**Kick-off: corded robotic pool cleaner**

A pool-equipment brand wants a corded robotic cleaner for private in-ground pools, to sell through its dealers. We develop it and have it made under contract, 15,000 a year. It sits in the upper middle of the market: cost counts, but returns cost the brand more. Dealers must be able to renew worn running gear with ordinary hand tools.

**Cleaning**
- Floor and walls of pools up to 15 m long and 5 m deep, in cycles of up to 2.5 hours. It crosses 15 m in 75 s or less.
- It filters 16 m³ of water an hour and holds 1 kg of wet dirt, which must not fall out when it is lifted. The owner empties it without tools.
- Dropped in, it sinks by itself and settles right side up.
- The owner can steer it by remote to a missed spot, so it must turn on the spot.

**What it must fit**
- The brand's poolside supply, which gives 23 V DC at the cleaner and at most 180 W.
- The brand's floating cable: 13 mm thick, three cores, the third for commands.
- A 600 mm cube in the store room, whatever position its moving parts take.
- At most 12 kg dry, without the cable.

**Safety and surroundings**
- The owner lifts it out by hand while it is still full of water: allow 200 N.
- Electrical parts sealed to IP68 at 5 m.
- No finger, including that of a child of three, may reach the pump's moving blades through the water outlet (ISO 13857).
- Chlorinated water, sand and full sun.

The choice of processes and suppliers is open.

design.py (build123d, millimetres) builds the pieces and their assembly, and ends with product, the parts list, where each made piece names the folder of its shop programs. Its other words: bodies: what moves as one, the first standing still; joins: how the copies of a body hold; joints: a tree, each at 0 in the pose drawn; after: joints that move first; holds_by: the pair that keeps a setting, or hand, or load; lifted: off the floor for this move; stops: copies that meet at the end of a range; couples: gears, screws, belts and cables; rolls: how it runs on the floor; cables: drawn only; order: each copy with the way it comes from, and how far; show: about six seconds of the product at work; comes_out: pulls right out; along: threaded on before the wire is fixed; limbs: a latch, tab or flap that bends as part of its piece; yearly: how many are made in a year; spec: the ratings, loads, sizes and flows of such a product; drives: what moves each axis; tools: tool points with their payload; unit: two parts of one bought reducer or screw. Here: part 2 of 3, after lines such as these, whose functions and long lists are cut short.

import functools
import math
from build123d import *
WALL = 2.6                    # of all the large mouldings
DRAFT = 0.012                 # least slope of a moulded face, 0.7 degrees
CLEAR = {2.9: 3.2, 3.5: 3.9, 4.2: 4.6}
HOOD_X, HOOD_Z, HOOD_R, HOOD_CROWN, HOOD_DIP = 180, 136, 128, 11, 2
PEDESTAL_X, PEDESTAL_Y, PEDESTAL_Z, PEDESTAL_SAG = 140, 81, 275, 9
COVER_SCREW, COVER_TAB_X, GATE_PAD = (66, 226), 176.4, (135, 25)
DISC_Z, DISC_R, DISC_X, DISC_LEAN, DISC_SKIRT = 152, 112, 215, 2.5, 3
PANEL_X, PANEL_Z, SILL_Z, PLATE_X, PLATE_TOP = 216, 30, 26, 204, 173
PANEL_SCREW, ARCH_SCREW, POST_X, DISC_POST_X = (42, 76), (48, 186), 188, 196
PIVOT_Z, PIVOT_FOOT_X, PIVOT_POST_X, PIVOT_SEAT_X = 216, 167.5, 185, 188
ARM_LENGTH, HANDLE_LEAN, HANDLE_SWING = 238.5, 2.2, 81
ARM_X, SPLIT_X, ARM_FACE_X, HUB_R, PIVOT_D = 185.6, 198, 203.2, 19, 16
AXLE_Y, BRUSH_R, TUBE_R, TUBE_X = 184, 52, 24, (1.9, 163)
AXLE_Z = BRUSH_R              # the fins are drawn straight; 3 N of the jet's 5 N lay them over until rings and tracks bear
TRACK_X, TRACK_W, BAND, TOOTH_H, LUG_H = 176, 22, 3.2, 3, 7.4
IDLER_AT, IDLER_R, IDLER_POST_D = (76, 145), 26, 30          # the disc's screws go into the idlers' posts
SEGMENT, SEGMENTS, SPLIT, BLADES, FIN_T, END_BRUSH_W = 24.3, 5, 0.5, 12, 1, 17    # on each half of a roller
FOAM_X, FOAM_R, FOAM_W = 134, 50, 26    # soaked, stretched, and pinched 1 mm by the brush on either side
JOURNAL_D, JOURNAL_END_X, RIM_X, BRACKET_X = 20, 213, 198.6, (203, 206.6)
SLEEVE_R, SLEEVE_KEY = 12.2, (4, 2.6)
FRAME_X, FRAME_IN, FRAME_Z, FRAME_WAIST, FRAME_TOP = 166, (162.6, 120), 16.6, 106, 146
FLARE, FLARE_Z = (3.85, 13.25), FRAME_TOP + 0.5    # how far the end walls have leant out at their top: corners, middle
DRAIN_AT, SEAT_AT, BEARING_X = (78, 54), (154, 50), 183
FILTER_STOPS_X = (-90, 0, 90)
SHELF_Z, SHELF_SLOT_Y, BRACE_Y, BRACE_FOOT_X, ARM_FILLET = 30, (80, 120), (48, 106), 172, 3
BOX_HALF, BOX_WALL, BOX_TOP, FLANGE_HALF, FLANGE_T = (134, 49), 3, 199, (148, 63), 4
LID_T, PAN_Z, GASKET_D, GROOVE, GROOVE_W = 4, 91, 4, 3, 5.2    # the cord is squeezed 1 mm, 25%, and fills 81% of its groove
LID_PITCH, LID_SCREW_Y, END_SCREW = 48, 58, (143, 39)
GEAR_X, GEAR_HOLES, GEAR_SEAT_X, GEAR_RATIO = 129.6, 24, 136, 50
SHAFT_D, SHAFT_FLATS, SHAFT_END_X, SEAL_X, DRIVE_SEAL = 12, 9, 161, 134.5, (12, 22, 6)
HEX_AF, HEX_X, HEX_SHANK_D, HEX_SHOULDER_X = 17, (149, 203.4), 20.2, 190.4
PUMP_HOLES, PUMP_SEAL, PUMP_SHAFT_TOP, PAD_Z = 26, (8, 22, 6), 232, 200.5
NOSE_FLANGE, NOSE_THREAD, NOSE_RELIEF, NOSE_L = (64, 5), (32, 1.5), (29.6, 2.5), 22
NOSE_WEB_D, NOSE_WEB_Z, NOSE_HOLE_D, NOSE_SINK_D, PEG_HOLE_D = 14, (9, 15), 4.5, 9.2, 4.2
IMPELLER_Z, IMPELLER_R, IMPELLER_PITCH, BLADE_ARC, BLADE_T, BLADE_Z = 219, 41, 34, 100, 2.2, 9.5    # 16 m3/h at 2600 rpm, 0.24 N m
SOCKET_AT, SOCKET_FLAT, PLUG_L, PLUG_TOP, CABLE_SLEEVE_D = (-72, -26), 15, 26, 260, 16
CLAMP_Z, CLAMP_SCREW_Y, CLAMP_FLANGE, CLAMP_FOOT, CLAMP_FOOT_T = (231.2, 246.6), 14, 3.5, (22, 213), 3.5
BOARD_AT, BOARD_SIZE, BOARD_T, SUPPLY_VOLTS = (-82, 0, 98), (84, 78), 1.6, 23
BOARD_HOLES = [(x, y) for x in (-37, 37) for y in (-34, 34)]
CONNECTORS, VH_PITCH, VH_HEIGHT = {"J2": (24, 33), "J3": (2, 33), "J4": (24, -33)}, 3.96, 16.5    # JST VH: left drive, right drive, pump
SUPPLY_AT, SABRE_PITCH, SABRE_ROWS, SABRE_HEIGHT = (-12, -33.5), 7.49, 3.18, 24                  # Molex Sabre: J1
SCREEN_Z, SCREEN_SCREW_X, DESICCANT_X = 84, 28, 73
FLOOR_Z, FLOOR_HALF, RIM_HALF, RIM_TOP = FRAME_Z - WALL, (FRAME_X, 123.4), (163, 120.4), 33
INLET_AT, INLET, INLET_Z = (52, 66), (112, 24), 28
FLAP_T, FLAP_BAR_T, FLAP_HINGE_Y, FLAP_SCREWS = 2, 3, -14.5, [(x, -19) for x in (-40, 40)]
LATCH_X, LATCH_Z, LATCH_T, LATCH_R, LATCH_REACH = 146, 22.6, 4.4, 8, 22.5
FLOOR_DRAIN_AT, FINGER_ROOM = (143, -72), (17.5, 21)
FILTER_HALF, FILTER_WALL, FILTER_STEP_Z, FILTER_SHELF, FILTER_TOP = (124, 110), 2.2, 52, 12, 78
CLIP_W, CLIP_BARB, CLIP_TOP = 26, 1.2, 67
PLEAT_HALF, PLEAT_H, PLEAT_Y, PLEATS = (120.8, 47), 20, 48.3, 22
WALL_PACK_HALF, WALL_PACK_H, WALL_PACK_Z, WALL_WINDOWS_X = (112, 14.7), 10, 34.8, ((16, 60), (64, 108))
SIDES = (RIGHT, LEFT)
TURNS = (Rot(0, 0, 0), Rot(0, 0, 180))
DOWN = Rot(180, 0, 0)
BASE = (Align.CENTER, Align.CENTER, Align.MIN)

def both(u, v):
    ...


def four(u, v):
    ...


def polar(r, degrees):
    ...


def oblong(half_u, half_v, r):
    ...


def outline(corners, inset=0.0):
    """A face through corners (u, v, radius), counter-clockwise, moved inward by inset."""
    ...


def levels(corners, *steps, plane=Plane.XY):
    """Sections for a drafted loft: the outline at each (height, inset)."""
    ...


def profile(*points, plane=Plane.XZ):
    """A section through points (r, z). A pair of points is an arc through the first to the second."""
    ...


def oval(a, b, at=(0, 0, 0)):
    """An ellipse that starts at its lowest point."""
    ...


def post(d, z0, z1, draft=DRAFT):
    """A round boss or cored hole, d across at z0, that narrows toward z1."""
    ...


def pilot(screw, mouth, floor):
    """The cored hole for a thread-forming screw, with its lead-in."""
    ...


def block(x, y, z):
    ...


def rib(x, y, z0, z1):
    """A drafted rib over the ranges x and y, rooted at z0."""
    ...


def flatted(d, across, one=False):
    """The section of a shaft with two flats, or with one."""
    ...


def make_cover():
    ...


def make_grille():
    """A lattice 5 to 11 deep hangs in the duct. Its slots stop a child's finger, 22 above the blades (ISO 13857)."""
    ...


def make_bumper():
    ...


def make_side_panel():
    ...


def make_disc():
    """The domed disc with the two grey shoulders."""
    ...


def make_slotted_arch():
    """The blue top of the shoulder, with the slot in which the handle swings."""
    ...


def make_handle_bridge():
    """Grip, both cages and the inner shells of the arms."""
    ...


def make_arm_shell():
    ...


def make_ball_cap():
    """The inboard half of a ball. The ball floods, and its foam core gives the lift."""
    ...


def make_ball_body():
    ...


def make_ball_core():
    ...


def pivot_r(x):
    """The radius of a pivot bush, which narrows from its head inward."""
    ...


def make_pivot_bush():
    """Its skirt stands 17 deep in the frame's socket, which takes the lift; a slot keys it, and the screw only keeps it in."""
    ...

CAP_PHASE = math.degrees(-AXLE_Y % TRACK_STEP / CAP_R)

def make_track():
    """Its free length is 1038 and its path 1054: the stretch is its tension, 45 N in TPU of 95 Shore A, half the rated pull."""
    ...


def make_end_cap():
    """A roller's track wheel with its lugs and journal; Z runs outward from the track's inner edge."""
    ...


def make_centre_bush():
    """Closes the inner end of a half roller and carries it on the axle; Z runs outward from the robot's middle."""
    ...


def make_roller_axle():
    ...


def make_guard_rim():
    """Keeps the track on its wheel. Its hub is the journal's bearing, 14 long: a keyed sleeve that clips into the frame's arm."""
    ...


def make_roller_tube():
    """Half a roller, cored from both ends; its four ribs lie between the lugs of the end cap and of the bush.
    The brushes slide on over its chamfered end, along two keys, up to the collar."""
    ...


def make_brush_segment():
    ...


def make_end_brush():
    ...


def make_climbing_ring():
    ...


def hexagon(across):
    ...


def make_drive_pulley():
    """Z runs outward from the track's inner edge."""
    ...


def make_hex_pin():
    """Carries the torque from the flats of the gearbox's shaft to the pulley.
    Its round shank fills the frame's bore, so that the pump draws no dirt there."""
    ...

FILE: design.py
def make_tension_pulley():
    half, bore = TRACK_W / 2 + 2, IDLER_POST_D / 2 + 0.3
    side = [(bore, 0), (bore + 0.12, half - 0.6), (bore + 0.7, half), (bore + 2.5, half), (bore + 2.7, 1.2), (IDLER_R - 2.6, 1.2),
            (IDLER_R - 2.4, half), (IDLER_R - 0.8, half), (IDLER_R - 0.13, half - 0.8), (IDLER_R, 0)]
    with BuildPart() as part:
        revolve(profile(*side, *((r, -z) for r, z in side[-2:0:-1])), Axis.Z)
    return part.part


# ---------------------------------------------------------------- frame

def tub_plan(z, x, corner, middle):
    """The frame from above: straight side walls and curved end walls."""
    return profile((x, -corner), (x, corner), ((0, middle), (-x, corner)), (-x, -corner), ((0, -middle), (x, -corner)), plane=Plane.XY.offset(z))


def tub(share):
    """The room inside the frame's walls (share 0), or inside a face part of the way through them."""
    x, y = FRAME_IN
    rows = ((FRAME_Z - 1, 0.9, 0.9, 1.2, 2.4), (FRAME_WAIST, 0, 0, 0.3, 4.2), (FLARE_Z, 0.4, *FLARE, 2.6),
            (270, 1.6, 5.1, 14.5, 2.6))    # z, growth, wall
    with BuildPart() as part:
        loft([tub_plan(z, x + dx + share * (FRAME_X - x - dx), y + corner + share * wall, y + middle + share * wall)
              for z, dx, corner, middle, wall in rows], ruled=True)
    return part.part


def notch():
    """The seat of a guard rim's sleeve: its lips clip over the sleeve, the track pulls it home, and a keyway keeps it from turning."""
    r, (key_w, key_h) = SLEEVE_R + 0.05, SLEEVE_KEY
    lip = SLEEVE_R - 0.6
    past = math.sqrt(r * r - lip * lip)
    seat = profile((past, lip), ((-r, 0), (past, -lip)), (14, -r - 1.5), (14, r + 1.5), plane=Plane.XY)
    keyway = block((-r - key_h - 0.2, 0), (-key_w / 2 - 0.1, key_w / 2 + 0.1), (0, 10))
    return Pos(AXLE_Y, AXLE_Z, BRACKET_X[0] - 1) * (Solid.extrude(seat, (0, 0, 10)) + keyway)


def gusset(start, end, *tops):
    """A drafted rib on a side wall; tops: its X at each share of the way from start to end."""
    run, root = Vector(end) - Vector(start), FRAME_X - 1
    sections = [profile((-1.3, root), (1.3, root), (1.3 - (top - root) * DRAFT, top), (-1.3 + (top - root) * DRAFT, top),
                        plane=Plane.YZ.offset(share * run.length)).outer_wire() for share, top in tops]
    return Pos(*start) * Rot(0, 0, math.degrees(math.atan2(run.Y, run.X))) * Solid.make_loft(sections, ruled=True)


def setback(z, near, far, x):
    """At the height z: all that lies outboard of x in the middle of a side, and of a slope from there up to each arm."""
    return profile((-near, x), (near, x), (far, BRACKET_X[1] + 1), (-far, BRACKET_X[1] + 1), plane=Plane.XZ.offset(-z))


@functools.cache
def frame_side():
    """What stands on the outside of a side wall: posts, the shelf over the track and the two notched arms.
    Each arm's lower edge runs into the shelf, and its upper edge into a brace that reaches the panel's post."""
    root, (inner, outer), post_y = FRAME_X - 1, BRACKET_X, PANEL_SCREW[0]
    channel = [(123 - (AXLE_Z - SHELF_Z) * DRAFT, SHELF_Z), (123, AXLE_Z), (122.7, 77), (post_y, 77), (post_y, 73.8),
               (119.4, 73.8, 1.5), (119.4, SHELF_Z + 3.2, 1.5)]
    arm = [(120.5, SHELF_Z + 0.6), (130, SHELF_Z + 0.6, 20), (146, 35, 40), (AXLE_Y + 12, 33, 3), (AXLE_Y + 12, 71, 4),
           (AXLE_Y - 14, 76.4, 20), (120.5, 76.4)]
    with BuildPart() as bracket:
        extrude(Pos(0, 0, inner) * outline(arm), outer - inner, taper=0.7)
        add(rib((120.5, AXLE_Y - 16), (66, 68.2), outer - 1, outer + 4.5))
        extrude(profile((30, inner + 0.27), (AXLE_Z, inner), (80, inner + 0.34), (80, inner - 1), (30, inner - 1), plane=Plane.YZ),
                220, both=True, mode=Mode.SUBTRACT)
        add(notch(), mode=Mode.SUBTRACT)
    with BuildPart() as part:
        loft(levels(channel + [(-c[0], *c[1:]) for c in channel[::-1]], (root, 0), (outer - 0.3, 0.42)), ruled=True)
        # between the arms the shelf stands back from the side panel, so that the drains' water falls through
        extrude(setback(SHELF_Z - 3, *SHELF_SLOT_Y, TRACK_X + TRACK_W), 10, dir=(0, 1, 0), mode=Mode.SUBTRACT)
        extrude(setback(70, *BRACE_Y, BRACE_FOOT_X), 10, dir=(0, 1, 0), mode=Mode.SUBTRACT)
        add([bracket.part, bracket.part.mirror(Plane.YZ)])
        inside = part.edges().filter_by_position(Axis.Z, inner, inner + 0.5).filter_by_position(Axis.Y, SHELF_Z + 5, 70)
        fillet(inside.filter_by_position(Axis.X, -123, 123), ARM_FILLET)    # the arms' roots
        with Locations((0, DISC_Z)):    # bearing 6805 slides on: its inner ring stands still under a steady load
            add(Solid.revolve(profile((0, root), (14.2, root), (14, BEARING_X), (12.39, BEARING_X), (12.39, BEARING_X + 6.4),
                                      (12, BEARING_X + 7), (0, BEARING_X + 7)), 360, Axis.Z))
        with Locations(*both(*IDLER_AT)):
            r = IDLER_POST_D / 2
            add(Solid.revolve(profile((r - 2.6, root), (r + 1.9, root), (r + 1.8, TRACK_X - 2.4), (r + 0.18, TRACK_X - 2.4),
                                      (r - 0.1, PLATE_X - 1.2), (r - 0.6, PLATE_X - 0.6), (r - 2.2, PLATE_X - 0.6)), 360, Axis.Z))
            add(post(9, root, DISC_POST_X))
        # gussets that take the handle's pull from its socket round the drive pulley, and on under the track down the wall
        pivot, deep, low, foot = (0, PIVOT_Z), ARM_X - 2, TRACK_X - 3, FRAME_X + 0.5
        for s in (1, -1):
            arch, tab, idler = ((s * u, v) for u, v in (ARCH_SCREW, COVER_SCREW, IDLER_AT))
            add(gusset(pivot, arch, (0.15, deep), (1, deep)))
            add(gusset(arch, idler, (0, deep), (0.15, deep), (0.42, low), (0.72, low)))
            add(gusset(pivot, tab, (0.13, deep), (0.75, COVER_TAB_X - 1), (1, COVER_TAB_X - 1)))
            add(gusset(arch, tab, (0, deep), (0.6, COVER_TAB_X - 1), (1, COVER_TAB_X - 1)))
            add(gusset(arch, (s * 22, 76), (0, low), (1, low)))
            add(gusset(arch, (s * 116, 150), (0, low), (0.8, low), (1, foot)))
        with Locations(pivot):
            r, mouth = PIVOT_D / 2, ARM_X - 0.4
            add(Solid.revolve(profile((pivot_r(root) + 0.08, root), (r + 2.8, root), (r + 2.5, mouth), (r + 0.4, mouth),
                                      (pivot_r(mouth) + 0.08, mouth - 0.6)), 360, Axis.Z))
            add(post(9, root, PIVOT_POST_X))
            add(rib((4, r), (-1, 1), root, PIVOT_FOOT_X + 5.5))    # keys the bush
        with Locations(*both(*PANEL_SCREW)):
            add(post(9, root, POST_X))
        with Locations(*both(*ARCH_SCREW)):
            add(post(8, root, POST_X))
        with Locations(*both(*COVER_SCREW)):
            add(post(8, root, COVER_TAB_X))
    return part.part


def drain(outside, inside):
    """The hole for a diaphragm's stud, and the four windows that it covers."""
    window = profile((1.3, 4.5), (4.5, 1.3), (14.9, 1.3), (polar(15, 45), (1.3, 14.9)), plane=Plane.XY.offset(outside))
    return [post(4.1, outside, inside), *(Rot(0, 0, 90 * k) * Solid.extrude(window, (0, 0, inside - outside)) for k in range(4))]


@functools.cache
def frame_holes():
    """The holes that the same slide cores."""
    with BuildPart() as part:
        with Locations((0, DISC_Z)):
            add(post(20.9, BEARING_X + 8, FRAME_IN[0] - 1))
        with Locations(*both(*IDLER_AT)):
            add(pilot(4.2, DISC_POST_X, FRAME_X + 0.5))
        with Locations((0, PIVOT_Z)):
            add(pilot(4.2, PIVOT_POST_X, FRAME_X - 0.5))
        with Locations(*both(*PANEL_SCREW)):
            add(pilot(4.2, POST_X, FRAME_X))
        with Locations(*both(*ARCH_SCREW)):
            add(pilot(3.5, POST_X, FRAME_X + 1))
        with Locations(*both(*COVER_SCREW)):
            add(pilot(3.5, COVER_TAB_X, FRAME_X - 0.8))
        with Locations(*both(*DRAIN_AT)):
            add(drain(FRAME_X + 1, FRAME_IN[0] - 1))
        add(block((-LATCH_R - 0.6, 17), (LATCH_Z, LATCH_Z + LATCH_T + 0.6), (FRAME_IN[0] - 1, FRAME_X + 1)))
    return part.part


def make_frame():
    """Its top edges meet the cover and its lower edge the bottom panel, so that the pump draws through the inlets."""
    with BuildPart() as part:
        add(tub(1))
        add(block((-200, 200), (-200, 200), (FRAME_Z, FRAME_TOP)), mode=Mode.INTERSECT)
        with BuildPart():
            with Locations(*SIDES):
                add(Solid.extrude(oval(126.85, 124.85, (0, HOOD_Z, FRAME_X)), (0, 0, -3.2)))
            add(block((-200, 200), (-200, 200), (0, FRAME_TOP - 1)), mode=Mode.SUBTRACT)
        add(tub(0), mode=Mode.SUBTRACT)
        with Locations(*four(*SEAT_AT)):
            add(post(9, FRAME_WAIST, FRAME_WAIST - 20))
        for sx, sy in four(1, 1):
            add(rib((sx * (SEAT_AT[0] + 3), sx * (FRAME_X - 1.5)), (sy * SEAT_AT[1] - 1.2, sy * SEAT_AT[1] + 1.2), FRAME_WAIST, FRAME_WAIST - 19))
        # ribs that take the pump's pull on a clogged filter
        add([rib((x - 1.3, x + 1.3), (s * (FILTER_HALF[1] - FILTER_SHELF - 6), s * (FRAME_IN[1] + 2)), FRAME_WAIST, FILTER_TOP + 0.4)
             for x in FILTER_STOPS_X for s in (1, -1)])
        with Locations(*four(*SEAT_AT)):
            add(pilot(4.2, FRAME_WAIST, FRAME_WAIST - 17.5), mode=Mode.SUBTRACT)
        with Locations(*SIDES):
            add(frame_side())
            add(frame_holes(), mode=Mode.SUBTRACT)
    return part.part


def make_drain_diaphragm():
    """Lets the water out as the robot is lifted; the pump sucks it shut. Its stud snaps through the wall."""
    with BuildPart() as part:
        revolve(profile((0, 2.4), (3, 2.4), (4.5, 1.4), (18, 1), (18, 0), (2, 0), (2, -3.1), (2.8, -3.1), (2.8, -3.6),
                        (1.3, -7.5), (0, -7.5)), Axis.Z)
    return part.part


def make_inner_float():
    """Sits astride the end of the motor box, under the cover; Z runs outward."""
    def arch(low, inset):
        half, top = 72 - inset, 261.2 - inset
        return profile((half, low + inset), (half, top - 28), ((0, top), (-half, top - 28)), (-half, low + inset), plane=Plane.XY)
    outer, step = FRAME_IN[0] + 1.6, BOX_HALF[0] - 1.2
    with BuildPart() as part:
        loft([Pos(0, 0, outer) * arch(184, 0), Pos(0, 0, 112) * arch(184, 1.5)])
        end = oblong(BOX_HALF[1] - 0.8, 30, 1)
        loft([Pos(0, BOX_TOP - 30) * face for face in levels(end, (111, -0.4), (step, 0))], mode=Mode.SUBTRACT)
    return part.part


# ---------------------------------------------------------------- motor module

GEAR_SCREWS = [(u, DISC_Z + v) for u, v in four(GEAR_HOLES, GEAR_HOLES)]
PUMP_SCREWS, PUMP_PEGS = [polar(PUMP_HOLES, 45 + 90 * k) for k in range(4)], both(PUMP_HOLES, 0)
LID_SCREWS = [spot for k in range(3) for spot in four((k + 0.5) * LID_PITCH, LID_SCREW_Y)] + four(*END_SCREW)
LID_RIBS = [s * (k + 0.5) * LID_PITCH / 3 for k in (0, 2, 3, 5, 6) for s in (1, -1)]    # two between each pair of screws
CLAMP_POSTS = [(SOCKET_AT[0] + s * CLAMP_FOOT[0], SOCKET_AT[1]) for s in (1, -1)]
ROOF_Z = BOX_TOP - BOX_WALL
PUMP_Z = ROOF_Z - NOSE_FLANGE[1]
LID_Z = FRAME_WAIST - LID_T


def sealed_hole(seat, inside):
    """Clearance for an M5 flange screw, with a recess for O-ring 5 x 1.5 under its head; the flange bears on 48 mm2 round it."""
    return Solid.revolve(profile((0, seat + 1), (4.4, seat + 1), (4.4, seat - 1.15), (2.7, seat - 1.15), (2.62, inside), (0, inside)), 360, Axis.Z)


def seal_bore():
    """The 22 mm seat of a drive's two pressure seals, which have grease between them, and the hole for the gearbox's pilot."""
    r, mouth, inside = DRIVE_SEAL[1] / 2, SEAL_X + 2 * DRIVE_SEAL[2] + 1.2, GEAR_X - 1
    return Solid.revolve(profile((0, inside), (8.1, inside), (8.1, SEAL_X), (r, SEAL_X), (r, mouth - 1.2), (r + 0.5, mouth), (0, mouth)), 360, Axis.Z)


def make_motor_box():
    shell, z0, z1 = oblong(*BOX_HALF, 9), FRAME_WAIST, FRAME_WAIST + FLANGE_T
    with BuildPart() as part:
        loft(levels(shell, (z0, 0), (BOX_TOP - 1.5, 0.92), (BOX_TOP, 2.2)), ruled=True)
        loft(levels(oblong(*FLANGE_HALF, 8), (z0, 0), (z1, 0.05)), ruled=True)
        for sx, sy in four(1, 1):
            ear = [(sx * SEAT_AT[0] + u, sy * SEAT_AT[1] + v, 5) for u, v in four(7, 6.5)]
            loft(levels(ear, (z0, 0), (z1, 0.05)), ruled=True)
        with Locations(*LID_SCREWS):
            add(post(7.4, z1 - 1, z1 + 11))
        add([rib((x - 1, x + 1), (s * 47, s * 61.5), z1 - 1, z1 + 8) for x in LID_RIBS for s in (1, -1)])
        with Locations(*SIDES):
            with Locations((0, DISC_Z)):
                add(post(DRIVE_SEAL[1] + 6, GEAR_X + 2, SEAL_X + 2 * DRIVE_SEAL[2] + 1.2))
            with Locations(*GEAR_SCREWS):
                add(post(13, GEAR_X + 2, GEAR_SEAT_X))
        add(post(NOSE_THREAD[0] + 16, ROOF_Z + 1, PAD_Z))
        # the cable clamp's posts, on ribs that take its pull to the side walls
        for x, y in CLAMP_POSTS:
            add(Pos(x, y) * post(9, ROOF_Z + 1, CLAMP_FOOT[1]))
            add(rib((x - 1.1, x + 1.1), (2.6 - BOX_HALF[1], BOX_HALF[1] - 2.6), ROOF_Z + 1, BOX_TOP + 7))
        with Locations(SOCKET_AT):
            add(rib((-CLAMP_FOOT[0], CLAMP_FOOT[0]), (-1.1, 1.1), ROOF_Z + 1, BOX_TOP + 7))
            add(post(31, ROOF_Z + 1, BOX_TOP + 8))
            add(post(26, BOX_TOP + 9, PAD_Z), mode=Mode.SUBTRACT)
        extrude(Pos(0, 0, z0 - 1) * outline(shell, BOX_WALL), ROOF_Z - z0 + 1, dir=(0, 0, 1), taper=0.6, mode=Mode.SUBTRACT)
        # ribs on which the gearboxes seat
        for x, y in four(GEAR_X + 1.5, GEAR_HOLES):
            rows = ((z0, 0.6, 1), (DISC_Z - 31, 1.5, 1.2), (ROOF_Z + 1, 1.5, 2))
            loft([Pos(x, y, z) * outline([(u, v) for u, v in four(deep, half)]) for z, deep, half in rows], ruled=True)
        with Locations(*SIDES):
            with Locations((0, DISC_Z)):
                add(seal_bore(), mode=Mode.SUBTRACT)
            with Locations(*GEAR_SCREWS):
                add(sealed_hole(GEAR_SEAT_X, GEAR_X - 1), mode=Mode.SUBTRACT)
        # the pump nose's hole, a recess for O-ring 34 x 2, and two pegs that take the motor's torque
        add(post(NOSE_THREAD[0] + 0.4, ROOF_Z, PAD_Z + 1), mode=Mode.SUBTRACT)
        add(post(38.1, ROOF_Z - 1, ROOF_Z + 1.5), mode=Mode.SUBTRACT)
        with Locations(*PUMP_PEGS):
            add(post(PEG_HOLE_D - 0.15, ROOF_Z + 1, ROOF_Z - 4))
        with Locations(SOCKET_AT):    # a hole with a flat, which keeps the socket from turning, and a groove for O-ring 19 x 1.5
            add(Solid.extrude(Pos(0, 0, ROOF_Z - 1) * flatted(16.3, SOCKET_FLAT + 0.25, one=True), (0, 0, 7)), mode=Mode.SUBTRACT)
            add(Solid.revolve(profile((9.4, PAD_Z + 1), (9.4, PAD_Z - 1.15), (11.4, PAD_Z - 1.15), (11.4, PAD_Z + 1)), 360, Axis.Z), mode=Mode.SUBTRACT)
        with Locations(*CLAMP_POSTS):
            add(pilot(4.2, CLAMP_FOOT[1], BOX_TOP + 0.5), mode=Mode.SUBTRACT)
        with Locations(*LID_SCREWS):
            add(pilot(3.5, z0, z1 + 9.5), mode=Mode.SUBTRACT)
        with Locations(*four(*SEAT_AT)):
            add(post(CLEAR[4.2] + 0.1, z1 + 1, z0 - 1), mode=Mode.SUBTRACT)
    return part.part


def make_pump_nose():
    """Carries the pump motor and its two seals, with grease between them, and leads the motor's heat through the roof into the water.
    Z runs up from the motor's face, on which it lies with thermal paste."""
    (flange, thick), neck, (relief, wide) = NOSE_FLANGE, NOSE_THREAD[0] / 2, NOSE_RELIEF
    bore, web, (low, high), top = PUMP_SEAL[1] / 2, NOSE_WEB_D / 2, NOSE_WEB_Z, NOSE_L
    with BuildPart() as part:
        revolve(profile((bore + 0.4, 0), (flange / 2 - 0.5, 0), (flange / 2, 0.5), (flange / 2, thick - 0.5), (flange / 2 - 0.5, thick),
                        (relief / 2, thick), (relief / 2, thick + wide), (neck, thick + wide), (neck, top - 1), (neck - 1, top),
                        (bore + 0.4, top), (bore, top - 1), (bore, high), (web, high), (web, low), (bore, low), (bore, 1)), Axis.Z)
        with Locations((0, 0, thick)):
            with Locations(*PUMP_SCREWS):
                CounterSinkHole(NOSE_HOLE_D / 2, NOSE_SINK_D / 2, thick, 90)
            with Locations(*PUMP_PEGS):
                Hole(PEG_HOLE_D / 2, thick)
    return part.part


def make_cable_clamp():
    """Half of the cable's anchor; Z runs outward from the cable. The pair squeezes its sleeve above the collar, so that the plug takes no pull."""
    (low, high), (reach, foot), half = CLAMP_Z, CLAMP_FOOT, CLAMP_SCREW_Y + 4
    gap, bore, leg, toe, middle = 0.25, CABLE_SLEEVE_D / 2 - 0.3, 12, reach + 5, (low + high) / 2
    side = [(low, 0), (high, 0), (high - 0.15, leg), (foot + 6, toe), (foot + 0.1, toe), (foot - 0.07, leg), (low - 0.15, leg)]
    with BuildPart() as part:
        add(Solid.make_cylinder(bore + 2.8, 40, Plane((0, foot, 0), z_dir=(0, 1, 0))) & block((-half, half), (low - 1, high), (gap, toe)))
        add(rib((-half, half), (low - 1, high), gap, CLAMP_FLANGE))
        add([rib((s * 5.3, s * 7.8), (foot - 1, high + 1), gap, toe) for s in (1, -1)])
        add(rib((-6, 6), (foot - 1, foot + CLAMP_FOOT_T + (reach - leg) * DRAFT), leg, toe))
        extrude(Plane.YZ * outline(side[::-1]), half, both=True, mode=Mode.INTERSECT)
        with Locations((CLAMP_SCREW_Y, middle)):
            add(post(7, gap, leg))
            add(pilot(3.5, gap, leg), mode=Mode.SUBTRACT)
        with Locations((-CLAMP_SCREW_Y, middle)):
            add(post(CLEAR[3.5], gap, leg), mode=Mode.SUBTRACT)
        with Locations((0, middle)):
            Cylinder(bore, 30, rotation=(90, 0, 0), mode=Mode.SUBTRACT)
        # the foot is slotted, so that the halves close before they are screwed down
        with BuildSketch(Plane.XZ.offset(1 - foot)):
            with Locations((0, reach + 5)):
                SlotCenterToCenter(11, CLEAR[4.2], rotation=90)
        extrude(amount=-6, mode=Mode.SUBTRACT)
    return part.part


GASKET_LINE = oblong(BOX_HALF[0] + 0.6, BOX_HALF[1] + 0.6, 10)
PAN = oblong(BOX_HALF[0] - 3, BOX_HALF[1] - 3, 6)


def make_box_lid():
    floor = PAN_Z + BOX_WALL
    with BuildPart() as part:
        loft(levels(oblong(*FLANGE_HALF, 8), (FRAME_WAIST, 0), (LID_Z, 0.05)), ruled=True)
        loft(levels(PAN, (LID_Z + 1, -0.5), (PAN_Z + 1.5, 0), (PAN_Z, 1.2)), ruled=True)
        # a bead under the gasket's groove, and ribs that carry the screws' pull to it
        loft(levels(GASKET_LINE, (LID_Z + 1, -4.8), (FRAME_WAIST - GROOVE - 2.6, -4.7)), ruled=True)
        add([rib((x - 1, x + 1), (s * 45, s * 61.5), LID_Z + 1, floor) for x in LID_RIBS for s in (1, -1)])
        add([rib((s * 130, s * 146.5), (y - 1, y + 1), LID_Z + 1, floor) for y in (-32, -11, 11, 32) for s in (1, -1)])
        loft(levels(PAN, (FRAME_WAIST + 1, BOX_WALL - 0.6), (floor, BOX_WALL)), ruled=True, mode=Mode.SUBTRACT)
        groove = outline(GASKET_LINE, -GROOVE_W / 2) - outline(GASKET_LINE, GROOVE_W / 2)
        extrude(Pos(0, 0, FRAME_WAIST - GROOVE) * groove, GROOVE, dir=(0, 0, 1), mode=Mode.SUBTRACT)
        with Locations(*LID_SCREWS):
            add(post(CLEAR[3.5], LID_Z - 1, FRAME_WAIST + 1), mode=Mode.SUBTRACT)
        with Locations(BOARD_AT[:2]), Locations(*BOARD_HOLES):
            add(post(6.4, floor - 1, BOARD_AT[2]))
            add(post(6.4, floor - 1, PAN_Z - 4))
            add(pilot(2.9, BOARD_AT[2], PAN_Z - 2), mode=Mode.SUBTRACT)
        with Locations(*both(SCREEN_SCREW_X, 0)):
            add(post(7.4, floor - 1, floor + 6.5))
            add(post(7.4, floor - 1, SCREEN_Z + 2.4))
            add(pilot(3.5, SCREEN_Z + 2.4, floor + 4.5), mode=Mode.SUBTRACT)
        # a pen for the desiccant, which the motor above keeps in
        add([rib((x - 1, x + 1), (-12, 12), floor - 1, floor + 15) for x in (DESICCANT_X - 24.5, DESICCANT_X + 24.5)])
        add([rib((DESICCANT_X - 13, DESICCANT_X + 13), (y - 1, y + 1), floor - 1, floor + 15) for y in (-19.5, 19.5)])
    return part.part


def make_lid_gasket():
    """It is stretched round the inner wall of its groove, where the water presses it."""
    line = outline(GASKET_LINE, (GROOVE_W - GASKET_D) / 2 + 0.1).outer_wire()
    with BuildPart() as part:
        with BuildSketch(Plane(line @ 0, z_dir=line % 0)):
            Circle(GASKET_D / 2)
        sweep(path=line)
    return part.part


def make_control_board():
    with BuildPart() as part:
        with BuildSketch():
            Rectangle(*BOARD_SIZE)
            with Locations(*BOARD_HOLES):
                Circle(1.6, mode=Mode.SUBTRACT)
            with Locations(*CONNECTORS.values()), GridLocations(VH_PITCH, 0, 2, 1):
                Circle(0.85, mode=Mode.SUBTRACT)
            with Locations(SUPPLY_AT), Locations((0, SABRE_ROWS / 2)), GridLocations(SABRE_PITCH, SABRE_ROWS, 3, 2):
                Circle(0.89, mode=Mode.SUBTRACT)
        extrude(amount=BOARD_T)
    return part.part


def blade(arc, inner, outer, low, high):
    """A slab of the impeller's left-hand helix, between two heights about its middle."""
    steps = [arc * (k / 6 - 0.5) for k in range(7)]
    section = profile((inner, low), (outer, low), (outer, high), (inner, high))
    return Solid.make_loft([(Pos(0, 0, BLADE_Z - IMPELLER_PITCH * a / 360) * Rot(0, 0, a) * section).outer_wire() for a in steps])


def make_impeller():
    top = PUMP_SHAFT_TOP - IMPELLER_Z
    with BuildPart() as part:
        revolve(profile((0, 0), (7.4, 0), (7.15, top + 4.2), (6, top + 5), (4.8, top + 5), (4.7, top + 3), (0, top + 3)), Axis.Z)
        with PolarLocations(0, 3):
            add(blade(BLADE_ARC, 6, IMPELLER_R, -BLADE_T / 2, BLADE_T / 2))
            add(blade(BLADE_ARC - 4, 6.5, 9, -20, 0) & post(15.6, 20, 0))    # root
        loft([flatted(8.32, 7.32, one=True), Pos(0, 0, top) * flatted(8.04, 7.04, one=True)], mode=Mode.SUBTRACT)
        add(post(4.4, top + 4, top - 1), mode=Mode.SUBTRACT)
    return part.part


SCREEN_SECTION = ((62, SCREEN_Z), (82, SCREEN_Z + 44))


def screen_trough(inset, half):
    (y0, z0), (y1, z1) = SCREEN_SECTION
    side = [(y0, z0, 6), (y1 + (y1 - y0) / 2, z1 + (z1 - z0) / 2)]
    return Solid.extrude(Plane.YZ.offset(-half) * outline(side + [(-c[0], *c[1:]) for c in side[::-1]], inset), (2 * half, 0, 0))


def make_screen():
    """A lattice that keeps filter and fingers off the motor box."""
    with BuildPart() as part:
        add(screen_trough(0, 146))
        add(screen_trough(2.4, 147), mode=Mode.SUBTRACT)
        add(block((-150, 150), (-100, 100), (SCREEN_SECTION[1][1], 170)), mode=Mode.SUBTRACT)
        with BuildSketch(Plane.XY.offset(SCREEN_Z - 1)):
            with Locations((0, 33), (0, -33)), GridLocations(28, 10.5, 10, 5):
                Rectangle(25, 7.5)
            with Locations((0, 71), (0, -71)), GridLocations(12, 0, 23, 1):
                Rectangle(8.5, 11)
        extrude(amount=50, taper=0.8, mode=Mode.SUBTRACT)
        with Locations(*both(SCREEN_SCREW_X, 0)):
            add(post(CLEAR[3.5], SCREEN_Z - 1, SCREEN_Z + 4), mode=Mode.SUBTRACT)
    return part.part


# ---------------------------------------------------------------- bottom panel and filter

INLETS = [turn * Pos(*INLET_AT) for turn in TURNS]
FLOOR_TOP, POCKET_Z = FRAME_Z, LATCH_Z + LATCH_T + 1.2
FLAP_SIZE = (INLET[0] / 2 + 4, -25, INLET[1] / 2 + 4)    # half length, clamped edge, free edge
FLAP_OUTLINE = [(s * FLAP_SIZE[0], y, 3) for s, y in ((-1, FLAP_SIZE[1]), (1, FLAP_SIZE[1]), (1, FLAP_SIZE[2]), (-1, FLAP_SIZE[2]))]


def latch_pocket(grow, z0):
    """The recess in which a latch turns: the walls of its deep part are the stops, and its wide part takes a finger behind the rib."""
    deep = [(LATCH_X - LATCH_R, -LATCH_R, 4), (175, -LATCH_R), (175, LATCH_REACH + 3), (LATCH_X - LATCH_R, LATCH_REACH + 3, 4)]
    (x0, x1), (y0, y1) = (LATCH_X - FINGER_ROOM[0], RIM_HALF[0] - WALL - 0.6), (-FINGER_ROOM[1], LATCH_REACH + 4)
    with BuildPart() as part:
        loft(levels(deep, (z0, -grow - 0.2), (POCKET_Z + grow, -grow - 0.02)), ruled=True)
        loft(levels([(x0, y0, 6), (x1, y0, 6), (x1, y1, 2), (x0, y1, 6)], (z0, -grow - 0.14), (LATCH_Z - 0.4 + grow, -grow)), ruled=True)
    return part.part


def clip_section():
    """A leaf whose barb holds the filter's shelf. A thumb on its tab frees it with 4 N, at 0.5% strain."""
    lean, catch = (FILTER_STEP_Z - FLOOR_TOP) * DRAFT, FILTER_STEP_Z + 0.1
    root, face, tip = FILTER_HALF[1] + 0.4, FILTER_HALF[1] + 0.4 - lean, FILTER_HALF[1] - lean - CLIP_BARB
    return profile((root, FLOOR_TOP - 1), (root + WALL + 0.2, FLOOR_TOP - 1), (root + WALL - 0.45, CLIP_TOP - 0.6), (root + WALL - 1, CLIP_TOP),
                   (face + 0.7, CLIP_TOP), (face + 0.15, CLIP_TOP - 0.6), (face, catch + 5), (tip, catch + 0.8), (tip, catch), (face, catch),
                   plane=Plane.YZ)


def clip_window(top, wider=0.0):
    return rib((-CLIP_W / 2 - 0.6, CLIP_W / 2 + 0.6), (FILTER_HALF[1] - FILTER_WALL + 0.05, FILTER_HALF[1] + 0.42 + wider), FLOOR_Z - 1, top)


def make_bottom_panel():
    """Its edge lies under the frame's walls, and the pump sucks it tight against them."""
    plan, slot = oblong(*RIM_HALF, 2), oblong(INLET[0] / 2, INLET[1] / 2, 3)
    with BuildPart() as part:
        extrude(Pos(0, 0, FLOOR_Z) * outline(oblong(*FLOOR_HALF, 2)), WALL, dir=(0, 0, 1))
        loft(levels(plan, (FLOOR_TOP - 1, 0), (RIM_TOP - 1.5, 0.2), (RIM_TOP, 1)), ruled=True)
        loft(levels(plan, (FLOOR_TOP, WALL + 0.2), (RIM_TOP + 1, WALL)), ruled=True, mode=Mode.SUBTRACT)
        # a fence that locates the filter, and stiffening ribs
        fence = oblong(FILTER_HALF[0] - 2.5, FILTER_HALF[1] - 2.5, 4)
        extrude(Pos(0, 0, FLOOR_TOP) * (outline(fence) - outline(fence, 1.6)), 3, dir=(0, 0, 1))
        add([rib((3.5 - FILTER_HALF[0], FILTER_HALF[0] - 3.5), (y - 0.9, y + 0.9), FLOOR_TOP - 1, FLOOR_TOP + 6) for y in (-20, 20)])
        with BuildPart():
            with Locations(*TURNS):
                add(latch_pocket(WALL, FLOOR_Z + 1))
            add(block((-RIM_HALF[0] + 1.5, RIM_HALF[0] - 1.5), (-50, 50), (0, 50)), mode=Mode.INTERSECT)
        with BuildPart(mode=Mode.PRIVATE) as chimney:
            loft(levels(slot, (FLOOR_Z + 1, -2.4), (INLET_Z, -2.1)), ruled=True)
            add(rib((-INLET[0] / 2, INLET[0] / 2), (-21.4, -19.4), FLOOR_TOP - 1, INLET_Z))
            with Locations(*FLAP_SCREWS):
                add(post(6.6, FLOOR_TOP - 1, INLET_Z))
                add(pilot(2.9, INLET_Z, FLOOR_TOP), mode=Mode.SUBTRACT)
        with BuildPart(mode=Mode.PRIVATE) as throat:
            loft(levels(slot, (FLOOR_Z - 1, -1.5), (FLOOR_Z + 1, -0.2), (INLET_Z + 1, 0)), ruled=True)
        with Locations(*INLETS):
            add(chimney.part)
            add(throat.part, mode=Mode.SUBTRACT)
        with Locations(*TURNS):
            add(latch_pocket(0, FLOOR_Z - 1), mode=Mode.SUBTRACT)
            add(rib((LATCH_X + 10, LATCH_X + 15), (-5, 5), POCKET_Z + 1, LATCH_Z + LATCH_T + 0.3))    # backs up the latch's tongue
            with Locations((LATCH_X, 0)):
                add(post(8, POCKET_Z + 1, LATCH_Z))
                add(post(8, POCKET_Z + 1, POCKET_Z + 10))
                add(pilot(4.2, LATCH_Z, POCKET_Z + 8.4), mode=Mode.SUBTRACT)
            # the clip, and under its barb a window that the filter's skirt covers
            add(Solid.extrude(Pos(-CLIP_W / 2, 0) * clip_section(), (CLIP_W, 0, 0)))
            add(clip_window(FLOOR_TOP), mode=Mode.SUBTRACT)
            with Locations(FLOOR_DRAIN_AT):    # empties the tray round the filter
                add(post(7, FLOOR_TOP - 1, FLOOR_Z + 3))
                add(drain(FLOOR_Z - 1, FLOOR_TOP + 1), mode=Mode.SUBTRACT)
    return part.part

def make_latch():
    r = LATCH_R
    with BuildPart() as part:
        extrude(profile((0, r), ((-r, 0), (0, -r)), (LATCH_REACH - 6, -r), (LATCH_REACH, -4), (LATCH_REACH, 4), (LATCH_REACH - 6, r), plane=Plane.XY),
                LATCH_T, dir=(0, 0, 1))
        add(rib((7, 15), (-1.3, 1.3), 0.5, FLOOR_Z + 0.3 - LATCH_Z))    # for the thumb
        extrude(profile((LATCH_REACH - 1.2, 0), (LATCH_REACH, 0), (LATCH_REACH, 0.8)), r, both=True, mode=Mode.SUBTRACT)
        add(post(8.45, LATCH_T + 1, -1), mode=Mode.SUBTRACT)
    return part.part


def make_inlet_flap():
    with BuildPart() as part:
        with BuildSketch():
            add(outline(FLAP_OUTLINE))
            with Locations(*FLAP_SCREWS):
                Circle(CLEAR[2.9] / 2, mode=Mode.SUBTRACT)
        extrude(amount=FLAP_T)
    return part.part


def make_flap_bar():
    with BuildPart() as part:
        with BuildSketch():
            with Locations((0, FLAP_SCREWS[0][1] - 0.5)):
                RectangleRounded(2 * FLAP_SIZE[0], 8, 2)
            with Locations(*FLAP_SCREWS):
                Circle(CLEAR[2.9] / 2, mode=Mode.SUBTRACT)
        extrude(amount=FLAP_BAR_T, taper=1)
    return part.part


def filter_form(inset, floor):
    """A box whose long sides step in: the shelf takes the clips' barbs and leaves room for a thumb behind their tabs."""
    lean = lambda z: inset + (z - FLOOR_TOP) * DRAFT
    step, top, upper = FILTER_STEP_Z - inset, FILTER_TOP - inset, FILTER_HALF[1] - FILTER_SHELF - inset
    side = [(FILTER_HALF[1], floor), (FILTER_HALF[1], step), (upper, step + 0.2), (upper - 0.35, top)]
    with BuildPart() as part:
        loft(levels(oblong(*FILTER_HALF, 6), (floor, lean(floor)), (top, lean(top))), ruled=True)
        extrude(Plane.YZ * outline(side + [(-y, z) for y, z in side[::-1]]), 130, both=True, mode=Mode.INTERSECT)
    return part.part


def make_filter_frame():
    """Lifts off the bottom panel by its four ledges, to be emptied and hosed out; it is renewed whole, with its medium."""
    under, upper = FILTER_TOP - FILTER_WALL, FILTER_HALF[1] - FILTER_SHELF
    with BuildPart() as part:
        add(filter_form(0, FLOOR_TOP))
        with Locations(*TURNS):
            for x0, x1 in ((CLIP_W, WALL_WINDOWS_X[1][1]), (-WALL_WINDOWS_X[1][1], -CLIP_W)):
                add(block((x0, x1), (upper - 1, upper + 7), (under, FILTER_TOP)))
        add(filter_form(FILTER_WALL, FLOOR_TOP - 1), mode=Mode.SUBTRACT)
        add(rib((1.8 - FILTER_HALF[0], FILTER_HALF[0] - 1.8), (-1.2, 1.2), under + 1, under - PLEAT_H))
        with BuildSketch(Plane.XY.offset(under - 1)):
            with Locations((0, PLEAT_Y), (0, -PLEAT_Y)), GridLocations(48, 46, 5, 2):
                RectangleRounded(44, 42, 3)
        extrude(amount=5, mode=Mode.SUBTRACT)
        # windows low in the long walls: the dirt stays behind the medium while its water drains, as the robot is lifted
        with BuildSketch(Plane.XZ.offset(-FILTER_HALF[1] - 1), Plane.XZ.offset(FILTER_HALF[1] - 4)):
            for x0, x1 in WALL_WINDOWS_X:
                with Locations(*both((x0 + x1) / 2, WALL_PACK_Z)):
                    RectangleRounded(x1 - x0, 2 * WALL_PACK_HALF[1] - 3, 3)
        extrude(amount=5, mode=Mode.SUBTRACT)
    return part.part



GEARBOX_L, MOTOR_L, MOTOR_R, PUMP_L, PUMP_R = 32, 56, 26, 84, 34
CABLE_D, CABLE_WAY, CABLE_TIP, SPRING_TURNS, SPRING_PITCH, SPRING_WIRE = 13, (11, 7, 53), 15, 7, 6.8, 1.5


def make_gearbox():
    """Z runs out along the shaft from the face of the flange."""
    with BuildPart() as part:
        extrude(outline(oblong(30, 30, 5)), 8, dir=(0, 0, -1))
        revolve(profile((0, 4), (7.5, 4), (8, 3.5), (8, -1), (27.5, -1), (27.5, -GEARBOX_L), (0, -GEARBOX_L)), Axis.Z)
        revolve(profile((0, 4), (SHAFT_D / 2 + 0.02, 4), (SHAFT_D / 2 + 0.02, -16), (23, -16), (23, -28), (4.1, -28),
                        (4.1, -GEARBOX_L), (0, -GEARBOX_L)), Axis.Z, mode=Mode.SUBTRACT)
        with Locations(*four(GEAR_HOLES, GEAR_HOLES)):
            Cylinder(2.5, 20, mode=Mode.SUBTRACT)
    return part.part


def make_gearbox_shaft():
    r, end, flats = SHAFT_D / 2, SHAFT_END_X - GEAR_X, HEX_X[0] - GEAR_X - 0.2
    with BuildPart() as part:
        revolve(profile((0, -26), (22, -26), (22, -16.1), (r, -16.1), (r, end - 0.8), (r - 0.8, end), (0, end)), Axis.Z)
        add([block((-r, r), (s * SHAFT_FLATS / 2, s * (r + 1)), (flats, end)) for s in (1, -1)], mode=Mode.SUBTRACT)
    return part.part


def make_drive_motor():
    with BuildPart() as part:
        revolve(profile((4.02, 0), (MOTOR_R, 0), (MOTOR_R, 1.5 - MOTOR_L), (MOTOR_R - 1.5, -MOTOR_L), (0, -MOTOR_L),
                        (0, 3 - MOTOR_L), (4.02, 3 - MOTOR_L),
                        (4.02, 9 - MOTOR_L), (17, 9 - MOTOR_L), (17, -6), (4.02, -6)), Axis.Z)
        add([block((s * 24, s * 29), (-7, 7), (2 - MOTOR_L, 9 - MOTOR_L)) for s in (1, -1)])    # brush holders
    return part.part


def make_drive_rotor():
    with BuildPart() as part:
        revolve(profile((0, 5.5), (4, 5.5), (4, -6.1), (16.4, -6.1), (16.4, -38), (8, -38), (8, 9.1 - MOTOR_L),
                        (4, 9.1 - MOTOR_L), (4, 3.2 - MOTOR_L), (0, 3.2 - MOTOR_L)), Axis.Z)
    return part.part


def make_pump_motor():
    with BuildPart() as part:
        revolve(profile((4.02, 2.5), (10.5, 2.5), (10.98, 2), (10.98, 0), (PUMP_R, 0), (PUMP_R, 2 - PUMP_L), (PUMP_R - 2, -PUMP_L),
                        (13, -PUMP_L), (12, -5 - PUMP_L), (0, -5 - PUMP_L),
                        (0, -PUMP_L), (4.02, -PUMP_L), (4.02, 7 - PUMP_L), (23, 7 - PUMP_L), (23, -11), (4.02, -11)), Axis.Z)
        add([block((-6, 6), (s * 12, s * 37), (-5 - PUMP_L, 2 - PUMP_L)) for s in (1, -1)])    # brush holders
        with Locations(*PUMP_SCREWS):
            Cylinder(2, 18, mode=Mode.SUBTRACT)
    return part.part


def make_pump_rotor():
    top = PUMP_SHAFT_TOP - PUMP_Z
    with BuildPart() as part:
        revolve(profile((2, top), (3.5, top), (4, top - 0.5), (4, -11.1), (22.4, -11.1), (22.4, -62), (11, -62),
                        (11, 7.1 - PUMP_L), (4, 7.1 - PUMP_L), (4, 0.2 - PUMP_L),
                        (0, 0.2 - PUMP_L), (0, top - 10), (2, top - 10)), Axis.Z)
        add(block((-5, 5), (3, 5), (IMPELLER_Z - PUMP_Z - 0.5, top)), mode=Mode.SUBTRACT)
    return part.part


def make_lip_seal(size):
    """Its rubber case is 0.2 over the size of its seat."""
    bore, outer, width = size[0] / 2, size[1] / 2 + 0.1, size[2]
    with BuildPart() as part:
        revolve(profile((bore + 0.6, 0), (outer, 0), (outer, width), (outer - 1.4, width), (outer - 1.4, 1.6), (bore + 1.8, 1.6),
                        (bore + 1.8, width - 1), (bore + 0.6, width - 1),
                        (bore, width - 1.8), (bore, width - 2.4)), Axis.Z)
    return part.part


def make_ring(bore, outside, width):
    """A washer, or one ring of a ball bearing."""
    with BuildPart() as part:
        Cylinder(outside / 2, width, align=BASE)
        Cylinder(bore / 2, width, align=BASE, mode=Mode.SUBTRACT)
    return part.part


def make_o_ring(bore, cord):
    with BuildPart() as part:
        Torus((bore + cord) / 2, cord / 2)
    return part.part


def make_screw(d, length, tapping=True):
    """A pan head screw with a cross recess; the head bears on z = 0."""
    head, high, point = (round(1.9 * d, 1) / 2, 0.83 * d, 0.8 * d) if tapping else (d, 3.1, 0.48)
    with BuildPart() as part:
        revolve(profile((0, -length), (0.1 * d if tapping else d / 2 - 0.45, -length), (d / 2, point - length), (d / 2, 0),
                        (head, 0), (head, 0.48 * high),
                        ((0.88 * head, 0.8 * high), (0.64 * head, high)), (0, high)), Axis.Z)
        with Locations((0, 0, high)), PolarLocations(0, 2, 0, 180):
            Box(d, 0.2 * d, 0.8 * high, mode=Mode.SUBTRACT)
    return part.part


def make_flange_screw(d, length):
    """DIN 6921; the flange bears on z = 0."""
    with BuildPart() as part:
        revolve(profile((0, -length), (d / 2 - 0.5, -length), (d / 2, 0.5 - length), (d / 2, 0), (5.9, 0), (5.9, 1), (3.8, 1.8), (0, 1.8)), Axis.Z)
        extrude(outline(hexagon(8)), 5.4)
    return part.part


def make_sunk_screw(d, length):
    """ISO 10642; the head's top lies on z = 0."""
    head = 1.12 * d
    with BuildPart() as part:
        revolve(profile((0, -length), (d / 2 - 0.4, -length), (d / 2, 0.4 - length), (d / 2, d / 2 - head), (head, 0), (0, 0)), Axis.Z)
        extrude(outline(hexagon(2.5)), -1.8, mode=Mode.SUBTRACT)
    return part.part


def make_socket():
    """Its flange lies on z = 0."""
    with BuildPart() as part:
        revolve(profile((0, -10), (8, -10), (8, 0), (12.4, 0), (12.4, 3), (9, 3), (9, 16), (6.5, 16), (6.5, 5), (0, 5)), Axis.Z)
        add(block((-8, 8), (SOCKET_FLAT - 8, 9), (-10, 0)), mode=Mode.SUBTRACT)
        with Locations((0, 0, -14)), PolarLocations(4, 3, 270):
            Cylinder(1.2, 4.5, align=BASE)
    return part.part


def make_lock_nut(d, across, height):
    with BuildPart() as part:
        extrude(outline(hexagon(across)), height)
        Cylinder(d / 2, height, align=BASE, mode=Mode.SUBTRACT)
    return part.part


def make_plug():
    """A spanner tightens it by its hexagon; it passes through the holes in cover and grille."""
    with BuildPart() as part:
        revolve(profile((9, 4), (11.6, 4), (11.6, 18), (0, 18), (0, 5.2), (6.4, 5.2), (6.4, 16), (9, 16)), Axis.Z)
        extrude(Pos(0, 0, 18) * outline(hexagon(20)), PLUG_L - 18)
    return part.part


def make_cable_sleeve():
    """Moulded onto plug and cable: a collar under the clamp, a bung in the cover that takes side pulls, and a tip for the spring."""
    r, foot, low, high = CABLE_SLEEVE_D / 2, PAD_Z + PLUG_L, CLAMP_Z[0] - 0.2, CLAMP_Z[1] + 0.4
    with BuildPart() as part:
        revolve(profile((0, foot), (r + 2, foot), (r + 2, low), (r, low), (r, high), (11.7, high), (11.7, PLUG_TOP - 4), (9.5, PLUG_TOP - 2),
                        (0, PLUG_TOP - 2)), Axis.Z)
        with Locations(Plane((0, 0, PLUG_TOP), z_dir=CABLE_WAY)):
            add(post(CABLE_D + 2.2, -6, CABLE_TIP))
    return part.part


def make_cable_spring():
    """Its top turn is closed."""
    r, steps = CABLE_D / 2 + 0.55 + SPRING_WIRE / 2, 12
    rise = lambda turns: min(turns * SPRING_PITCH, SPRING_TURNS * SPRING_PITCH + (turns - SPRING_TURNS) * (SPRING_WIRE + 0.3))
    coil = Edge.make_spline([(*polar(r, 360 * k / steps), rise(k / steps)) for k in range((SPRING_TURNS + 1) * steps + 1)])
    with BuildPart() as part:
        with BuildSketch(Plane(coil @ 0, z_dir=coil % 0)):
            Circle(SPRING_WIRE / 2)
        sweep(path=coil, is_frenet=True)
    return part.part


def make_motor_plug():
    with BuildPart() as part:
        Box(2 * VH_PITCH + 0.6, 8.5, VH_HEIGHT, align=BASE)
        add(block((-2, 2), (4, 6), (5, VH_HEIGHT - 2)))    # its latch
        with Locations((0, 0, -3.2)), GridLocations(VH_PITCH, 0, 2, 1):
            Box(1.14, 1.14, 4, align=BASE)
    return part.part


def make_supply_plug():
    with BuildPart() as part:
        add(block((-14.3, 14.3), (-3.9, 7.1), (0, SABRE_HEIGHT)))
        add(block((-3, 3), (7, 9.4), (6, SABRE_HEIGHT - 2)))    # its latch
        with Locations((0, SABRE_ROWS / 2, -3.4)), GridLocations(SABRE_PITCH, SABRE_ROWS, 3, 2):
            Box(0.6, 1.4, 4, align=BASE)
    return part.part


def make_desiccant():
    with BuildPart() as part:
        Box(46, 36, 20, align=BASE)
        fillet(part.edges(), 6)
    return part.part


def make_pleat_pack(half=PLEAT_HALF, height=PLEAT_H):
    (half_x, half_y), step = half, (half[0] - 1) / PLEATS
    folds = [(-half_x + 1 + k * step, (height - 2.4) * (k % 2)) for k in range(2 * PLEATS + 1)]
    with BuildPart() as part:
        extrude(profile(*folds, *((x, z + 2.4) for x, z in folds[::-1])), half_y - 0.5, both=True)
        extrude(outline(oblong(half_x, half_y, 3)) - outline(oblong(half_x - 1.2, half_y - 1.2, 0)), height, dir=(0, 0, 1))
    return part.part


def make_wall_pack():
    return make_pleat_pack(WALL_PACK_HALF, WALL_PACK_H)


# ---------------------------------------------------------------- places

HANDLE = Pos(0, 0, PIVOT_Z) * Rot(-HANDLE_LEAN, 0, 0) * Pos(0, 0, ARM_LENGTH)
ARMS = [HANDLE * side for side in SIDES]
# Each roller is two halves on one axle, and each half turns with its own track, so that the robot steers
HALVES = [side * Pos(s * AXLE_Y, AXLE_Z) for side in SIDES for s in (-1, 1)]    # right front, right rear, left rear, left front
KEYED = [half * Rot(0, 0, s * CAP_PHASE) for half, s in zip(HALVES, (-1, 1, -1, 1))]
DRIVES = [side * Pos(0, DISC_Z) for side in SIDES]
LATCHES = [turn * Pos(LATCH_X, 0, LATCH_Z) for turn in TURNS]
FILTER_FACE = (Pos(0, FILTER_HALF[1] - FILTER_WALL - (WALL_PACK_Z - FLOOR_TOP) * DRAFT, WALL_PACK_Z)
               * Rot(90 + math.degrees(DRAFT), 0, 0))    # the inside of a long wall
CABLE_EXIT = Plane((*SOCKET_AT, PLUG_TOP), z_dir=CABLE_WAY).location
CLAMPS = [Pos(*SOCKET_AT) * side for side in SIDES]
BOARD_TOP = BOARD_AT[2] + BOARD_T
SUPPLY_PLUG = Pos(*BOARD_AT[:2], BOARD_TOP) * Pos(*SUPPLY_AT)


def connector(name):
    x, y = CONNECTORS[name]
    return Pos(BOARD_AT[0] + x, BOARD_AT[1] + y, BOARD_TOP) * Rot(0, 0, 180 * (y < 0))


def on_sides(spots, x, frames=SIDES):
    return [frame * Pos(u, v, x) for frame in frames for u, v in spots]


if __name__ == "__main__":
    side_panel, disc, arch, bumper = make_side_panel(), make_disc(), make_slotted_arch(), make_bumper()
    arm_shell, pivot_bush = make_arm_shell(), make_pivot_bush()
    float_cap, float_body, float_core = make_ball_cap(), make_ball_body(), make_ball_core()
    track, drive_pulley, hex_pin, idler = make_track(), make_drive_pulley(), make_hex_pin(), make_tension_pulley()
    roller_tube, end_cap, guard_rim = make_roller_tube(), make_end_cap(), make_guard_rim()
    centre_bush, roller_axle = make_centre_bush(), make_roller_axle()
    brush_segment, end_brush, climbing_ring = make_brush_segment(), make_end_brush(), make_climbing_ring()
    diaphragm, inner_float, latch = make_drain_diaphragm(), make_inner_float(), make_latch()
    flap, flap_bar, pleat_pack, wall_pack = make_inlet_flap(), make_flap_bar(), make_pleat_pack(), make_wall_pack()
    gearbox, gearbox_shaft, drive_motor, drive_rotor = make_gearbox(), make_gearbox_shaft(), make_drive_motor(), make_drive_rotor()
    drive_seal, pump_seal, screw_seal, motor_plug = make_lip_seal(DRIVE_SEAL), make_lip_seal(PUMP_SEAL), make_o_ring(5, 1.5), make_motor_plug()
    inner_ring, outer_ring, friction_ring, latch_washer = make_ring(25, 28.8, 7), make_ring(31.7, 37, 7), make_o_ring(8, 1.5), make_ring(4.3, 12, 1)
    screw_29x9, screw_29x13, screw_35x13 = make_screw(2.9, 9.5), make_screw(2.9, 13), make_screw(3.5, 13)
    screw_35x16, screw_42x13, screw_42x16, screw_42x25 = make_screw(3.5, 16), make_screw(4.2, 13), make_screw(4.2, 16), make_screw(4.2, 25)
    screw_29x32, screw_m4x10, screw_m4x12, screw_m5x16 = make_screw(2.9, 32), make_screw(4, 10, False), make_sunk_screw(4, 12), make_flange_screw(5, 16)
    cable_clamp = make_cable_clamp()

    assembly = Compound(children=[
        Pos() * make_frame(),  # Frame-1
        Pos() * make_cover(),  # Cover-1
        Pos() * make_grille(),  # Grille-1
        *[turn * Pos(PEDESTAL_X, 0) * bumper for turn in TURNS],  # Bumper
        *[side * side_panel for side in SIDES],  # Side panel
        *[side * disc for side in SIDES],  # Disc
        *[side * arch for side in SIDES],  # Slotted arch
        *[place * diaphragm for place in on_sides(both(*DRAIN_AT), FRAME_X)],  # Drain diaphragm
        *[turn * Pos(*FLOOR_DRAIN_AT, FLOOR_Z) * DOWN * diaphragm for turn in TURNS],  # Drain diaphragm
        *[side * inner_float for side in SIDES],  # Inner float

        ARMS[0] * make_handle_bridge(),  # Handle bridge-1
        *[arm * arm_shell for arm in ARMS],  # Arm shell
        *[arm * float_cap for arm in ARMS],  # Ball cap
        *[arm * float_body for arm in ARMS],  # Ball body
        *[arm * float_core for arm in ARMS],  # Ball core
        *[side * Pos(0, PIVOT_Z) * pivot_bush for side in SIDES],  # Pivot bush

        *[side * Pos(0, 0, TRACK_X) * track for side in SIDES],  # Track
        *[drive * Pos(0, 0, TRACK_X) * drive_pulley for drive in DRIVES],  # Drive pulley
        *[drive * Pos(0, 0, HEX_X[0]) * hex_pin for drive in DRIVES],  # Hex pin
        *[drive * Pos(0, 0, BEARING_X) * inner_ring for drive in DRIVES],  # Bearing inner ring
        *[drive * Pos(0, 0, BEARING_X) * outer_ring for drive in DRIVES],  # Bearing outer ring
        *[place * idler for place in on_sides(both(*IDLER_AT), TRACK_X + TRACK_W / 2)],  # Tension pulley
        *[half * roller_tube for half in KEYED],  # Roller tube
        *[half * Pos(0, 0, TRACK_X) * end_cap for half in KEYED],  # End cap
        *[half * centre_bush for half in KEYED],  # Centre bush
        *[half * Pos(0, 0, RIM_X) * turn * guard_rim for half, turn in zip(HALVES, 2 * TURNS)],  # Guard rim
        *[half * roller_axle for half in HALVES[:2]],  # Roller axle
        *[half * Pos(0, 0, SPLIT) * brush_segment for half in KEYED],  # Brush segment
        *[half * Pos(0, 0, FOAM_X) * climbing_ring for half in HALVES],  # Climbing ring
        *[half * Pos(0, 0, TUBE_X[1] - END_BRUSH_W) * end_brush for half in KEYED],  # End brush

        Pos() * make_motor_box(),  # Motor box-1
        Pos() * make_box_lid(),  # Box lid-1
        Pos(0, 0, FRAME_WAIST - GROOVE / 2) * make_lid_gasket(),  # Lid gasket-1
        *[drive * Pos(0, 0, GEAR_X) * gearbox for drive in DRIVES],  # Gearbox
        *[drive * Pos(0, 0, GEAR_X) * gearbox_shaft for drive in DRIVES],  # Gearbox shaft
        *[drive * Pos(0, 0, GEAR_X - GEARBOX_L) * drive_motor for drive in DRIVES],  # Drive motor
        *[drive * Pos(0, 0, GEAR_X - GEARBOX_L) * drive_rotor for drive in DRIVES],  # Drive rotor
        *[drive * Pos(0, 0, SEAL_X + k * DRIVE_SEAL[2]) * drive_seal for drive in DRIVES for k in (0, 1)],  # Drive seal
        Pos(0, 0, PUMP_Z) * make_pump_motor(),  # Pump motor-1
        Pos(0, 0, PUMP_Z) * make_pump_rotor(),  # Pump rotor-1
        Pos(0, 0, PUMP_Z) * make_pump_nose(),  # Pump nose-1
        *[Pos(0, 0, PUMP_Z + z) * pump_seal for z in (NOSE_WEB_Z[0] - PUMP_SEAL[2], NOSE_WEB_Z[1])],  # Pump seal
        Pos(0, 0, ROOF_Z + 0.75) * make_o_ring(34, 2),  # Nose seal-1
        Pos(0, 0, PAD_Z) * make_lock_nut(NOSE_THREAD[0], 41, 7),  # Nose nut-1
        Pos(0, 0, IMPELLER_Z) * make_impeller(),  # Impeller-1
        Pos(*BOARD_AT) * make_control_board(),  # Control board-1
        SUPPLY_PLUG * make_supply_plug(),  # Supply plug-1
        *[connector(name) * motor_plug for name in CONNECTORS],  # Motor plug
        Pos(DESICCANT_X, 0, PAN_Z + BOX_WALL) * make_desiccant(),  # Desiccant-1
        Pos(*SOCKET_AT, PAD_Z) * make_socket(),  # Cable socket-1
        Pos(*SOCKET_AT, PAD_Z - 0.58) * make_o_ring(19, 1.5),  # Socket seal-1
        Pos(*SOCKET_AT, ROOF_Z - 5) * make_lock_nut(16, 22, 5),  # Socket nut-1
        Pos(*SOCKET_AT, PAD_Z) * make_plug(),  # Cable plug-1
        Pos(*SOCKET_AT) * make_cable_sleeve(),  # Cable sleeve-1
        *[place * cable_clamp for place in CLAMPS],  # Cable clamp
        CABLE_EXIT * Pos(0, 0, 1.2) * make_cable_spring(),  # Cable spring-1
        Pos() * make_screen(),  # Screen-1

        Pos() * make_bottom_panel(),  # Bottom panel-1
        *[inlet * Pos(0, 0, INLET_Z) * flap for inlet in INLETS],  # Inlet flap
        *[inlet * Pos(0, 0, INLET_Z + FLAP_T) * flap_bar for inlet in INLETS],  # Flap bar
        Pos() * make_filter_frame(),  # Filter frame-1
        *[turn * Pos(0, PLEAT_Y, FILTER_TOP - FILTER_WALL - PLEAT_H) * pleat_pack for turn in TURNS],  # Pleat pack
        *[turn * FILTER_FACE * wall_pack for turn in TURNS],  # Wall pack
        *[place * latch for place in LATCHES],  # Latch
        *[place * Pos(0, 0, LATCH_T + 0.6) * friction_ring for place in LATCHES],  # Friction ring
        *[place * Pos(0, 0, -1) * latch_washer for place in LATCHES],  # Latch washer

        *[place * Pos(0, 0, -1) * DOWN * screw_42x13 for place in LATCHES],  # Latch screw
        *[inlet * Pos(x, y, INLET_Z + FLAP_T + FLAP_BAR_T) * screw_29x13 for inlet in INLETS for x, y in FLAP_SCREWS],  # Flap screw
        *[place * screw_m5x16 for place in on_sides(GEAR_SCREWS, GEAR_SEAT_X)],  # Motor screw
        *[place * screw_seal for place in on_sides(GEAR_SCREWS, GEAR_SEAT_X - 0.58)],  # Screw seal
        *[Pos(x, y, ROOF_Z - 0.12) * screw_m4x12 for x, y in PUMP_SCREWS],  # Nose screw
        *[place * screw_35x13 for place in on_sides([(-CLAMP_SCREW_Y, sum(CLAMP_Z) / 2)], CLAMP_FLANGE, CLAMPS)],  # Clamp screw
        *[Pos(x, y, CLAMP_FOOT[1] + CLAMP_FOOT_T) * screw_42x16 for x, y in CLAMP_POSTS],  # Anchor screw
        Pos(0, 0, PUMP_SHAFT_TOP + 3) * screw_m4x10,  # Impeller screw-1
        *[Pos(BOARD_AT[0] + x, BOARD_AT[1] + y, BOARD_TOP) * screw_29x9 for x, y in BOARD_HOLES],  # Board screw
        *[Pos(x, y, LID_Z) * DOWN * screw_35x16 for x, y in LID_SCREWS],  # Lid screw
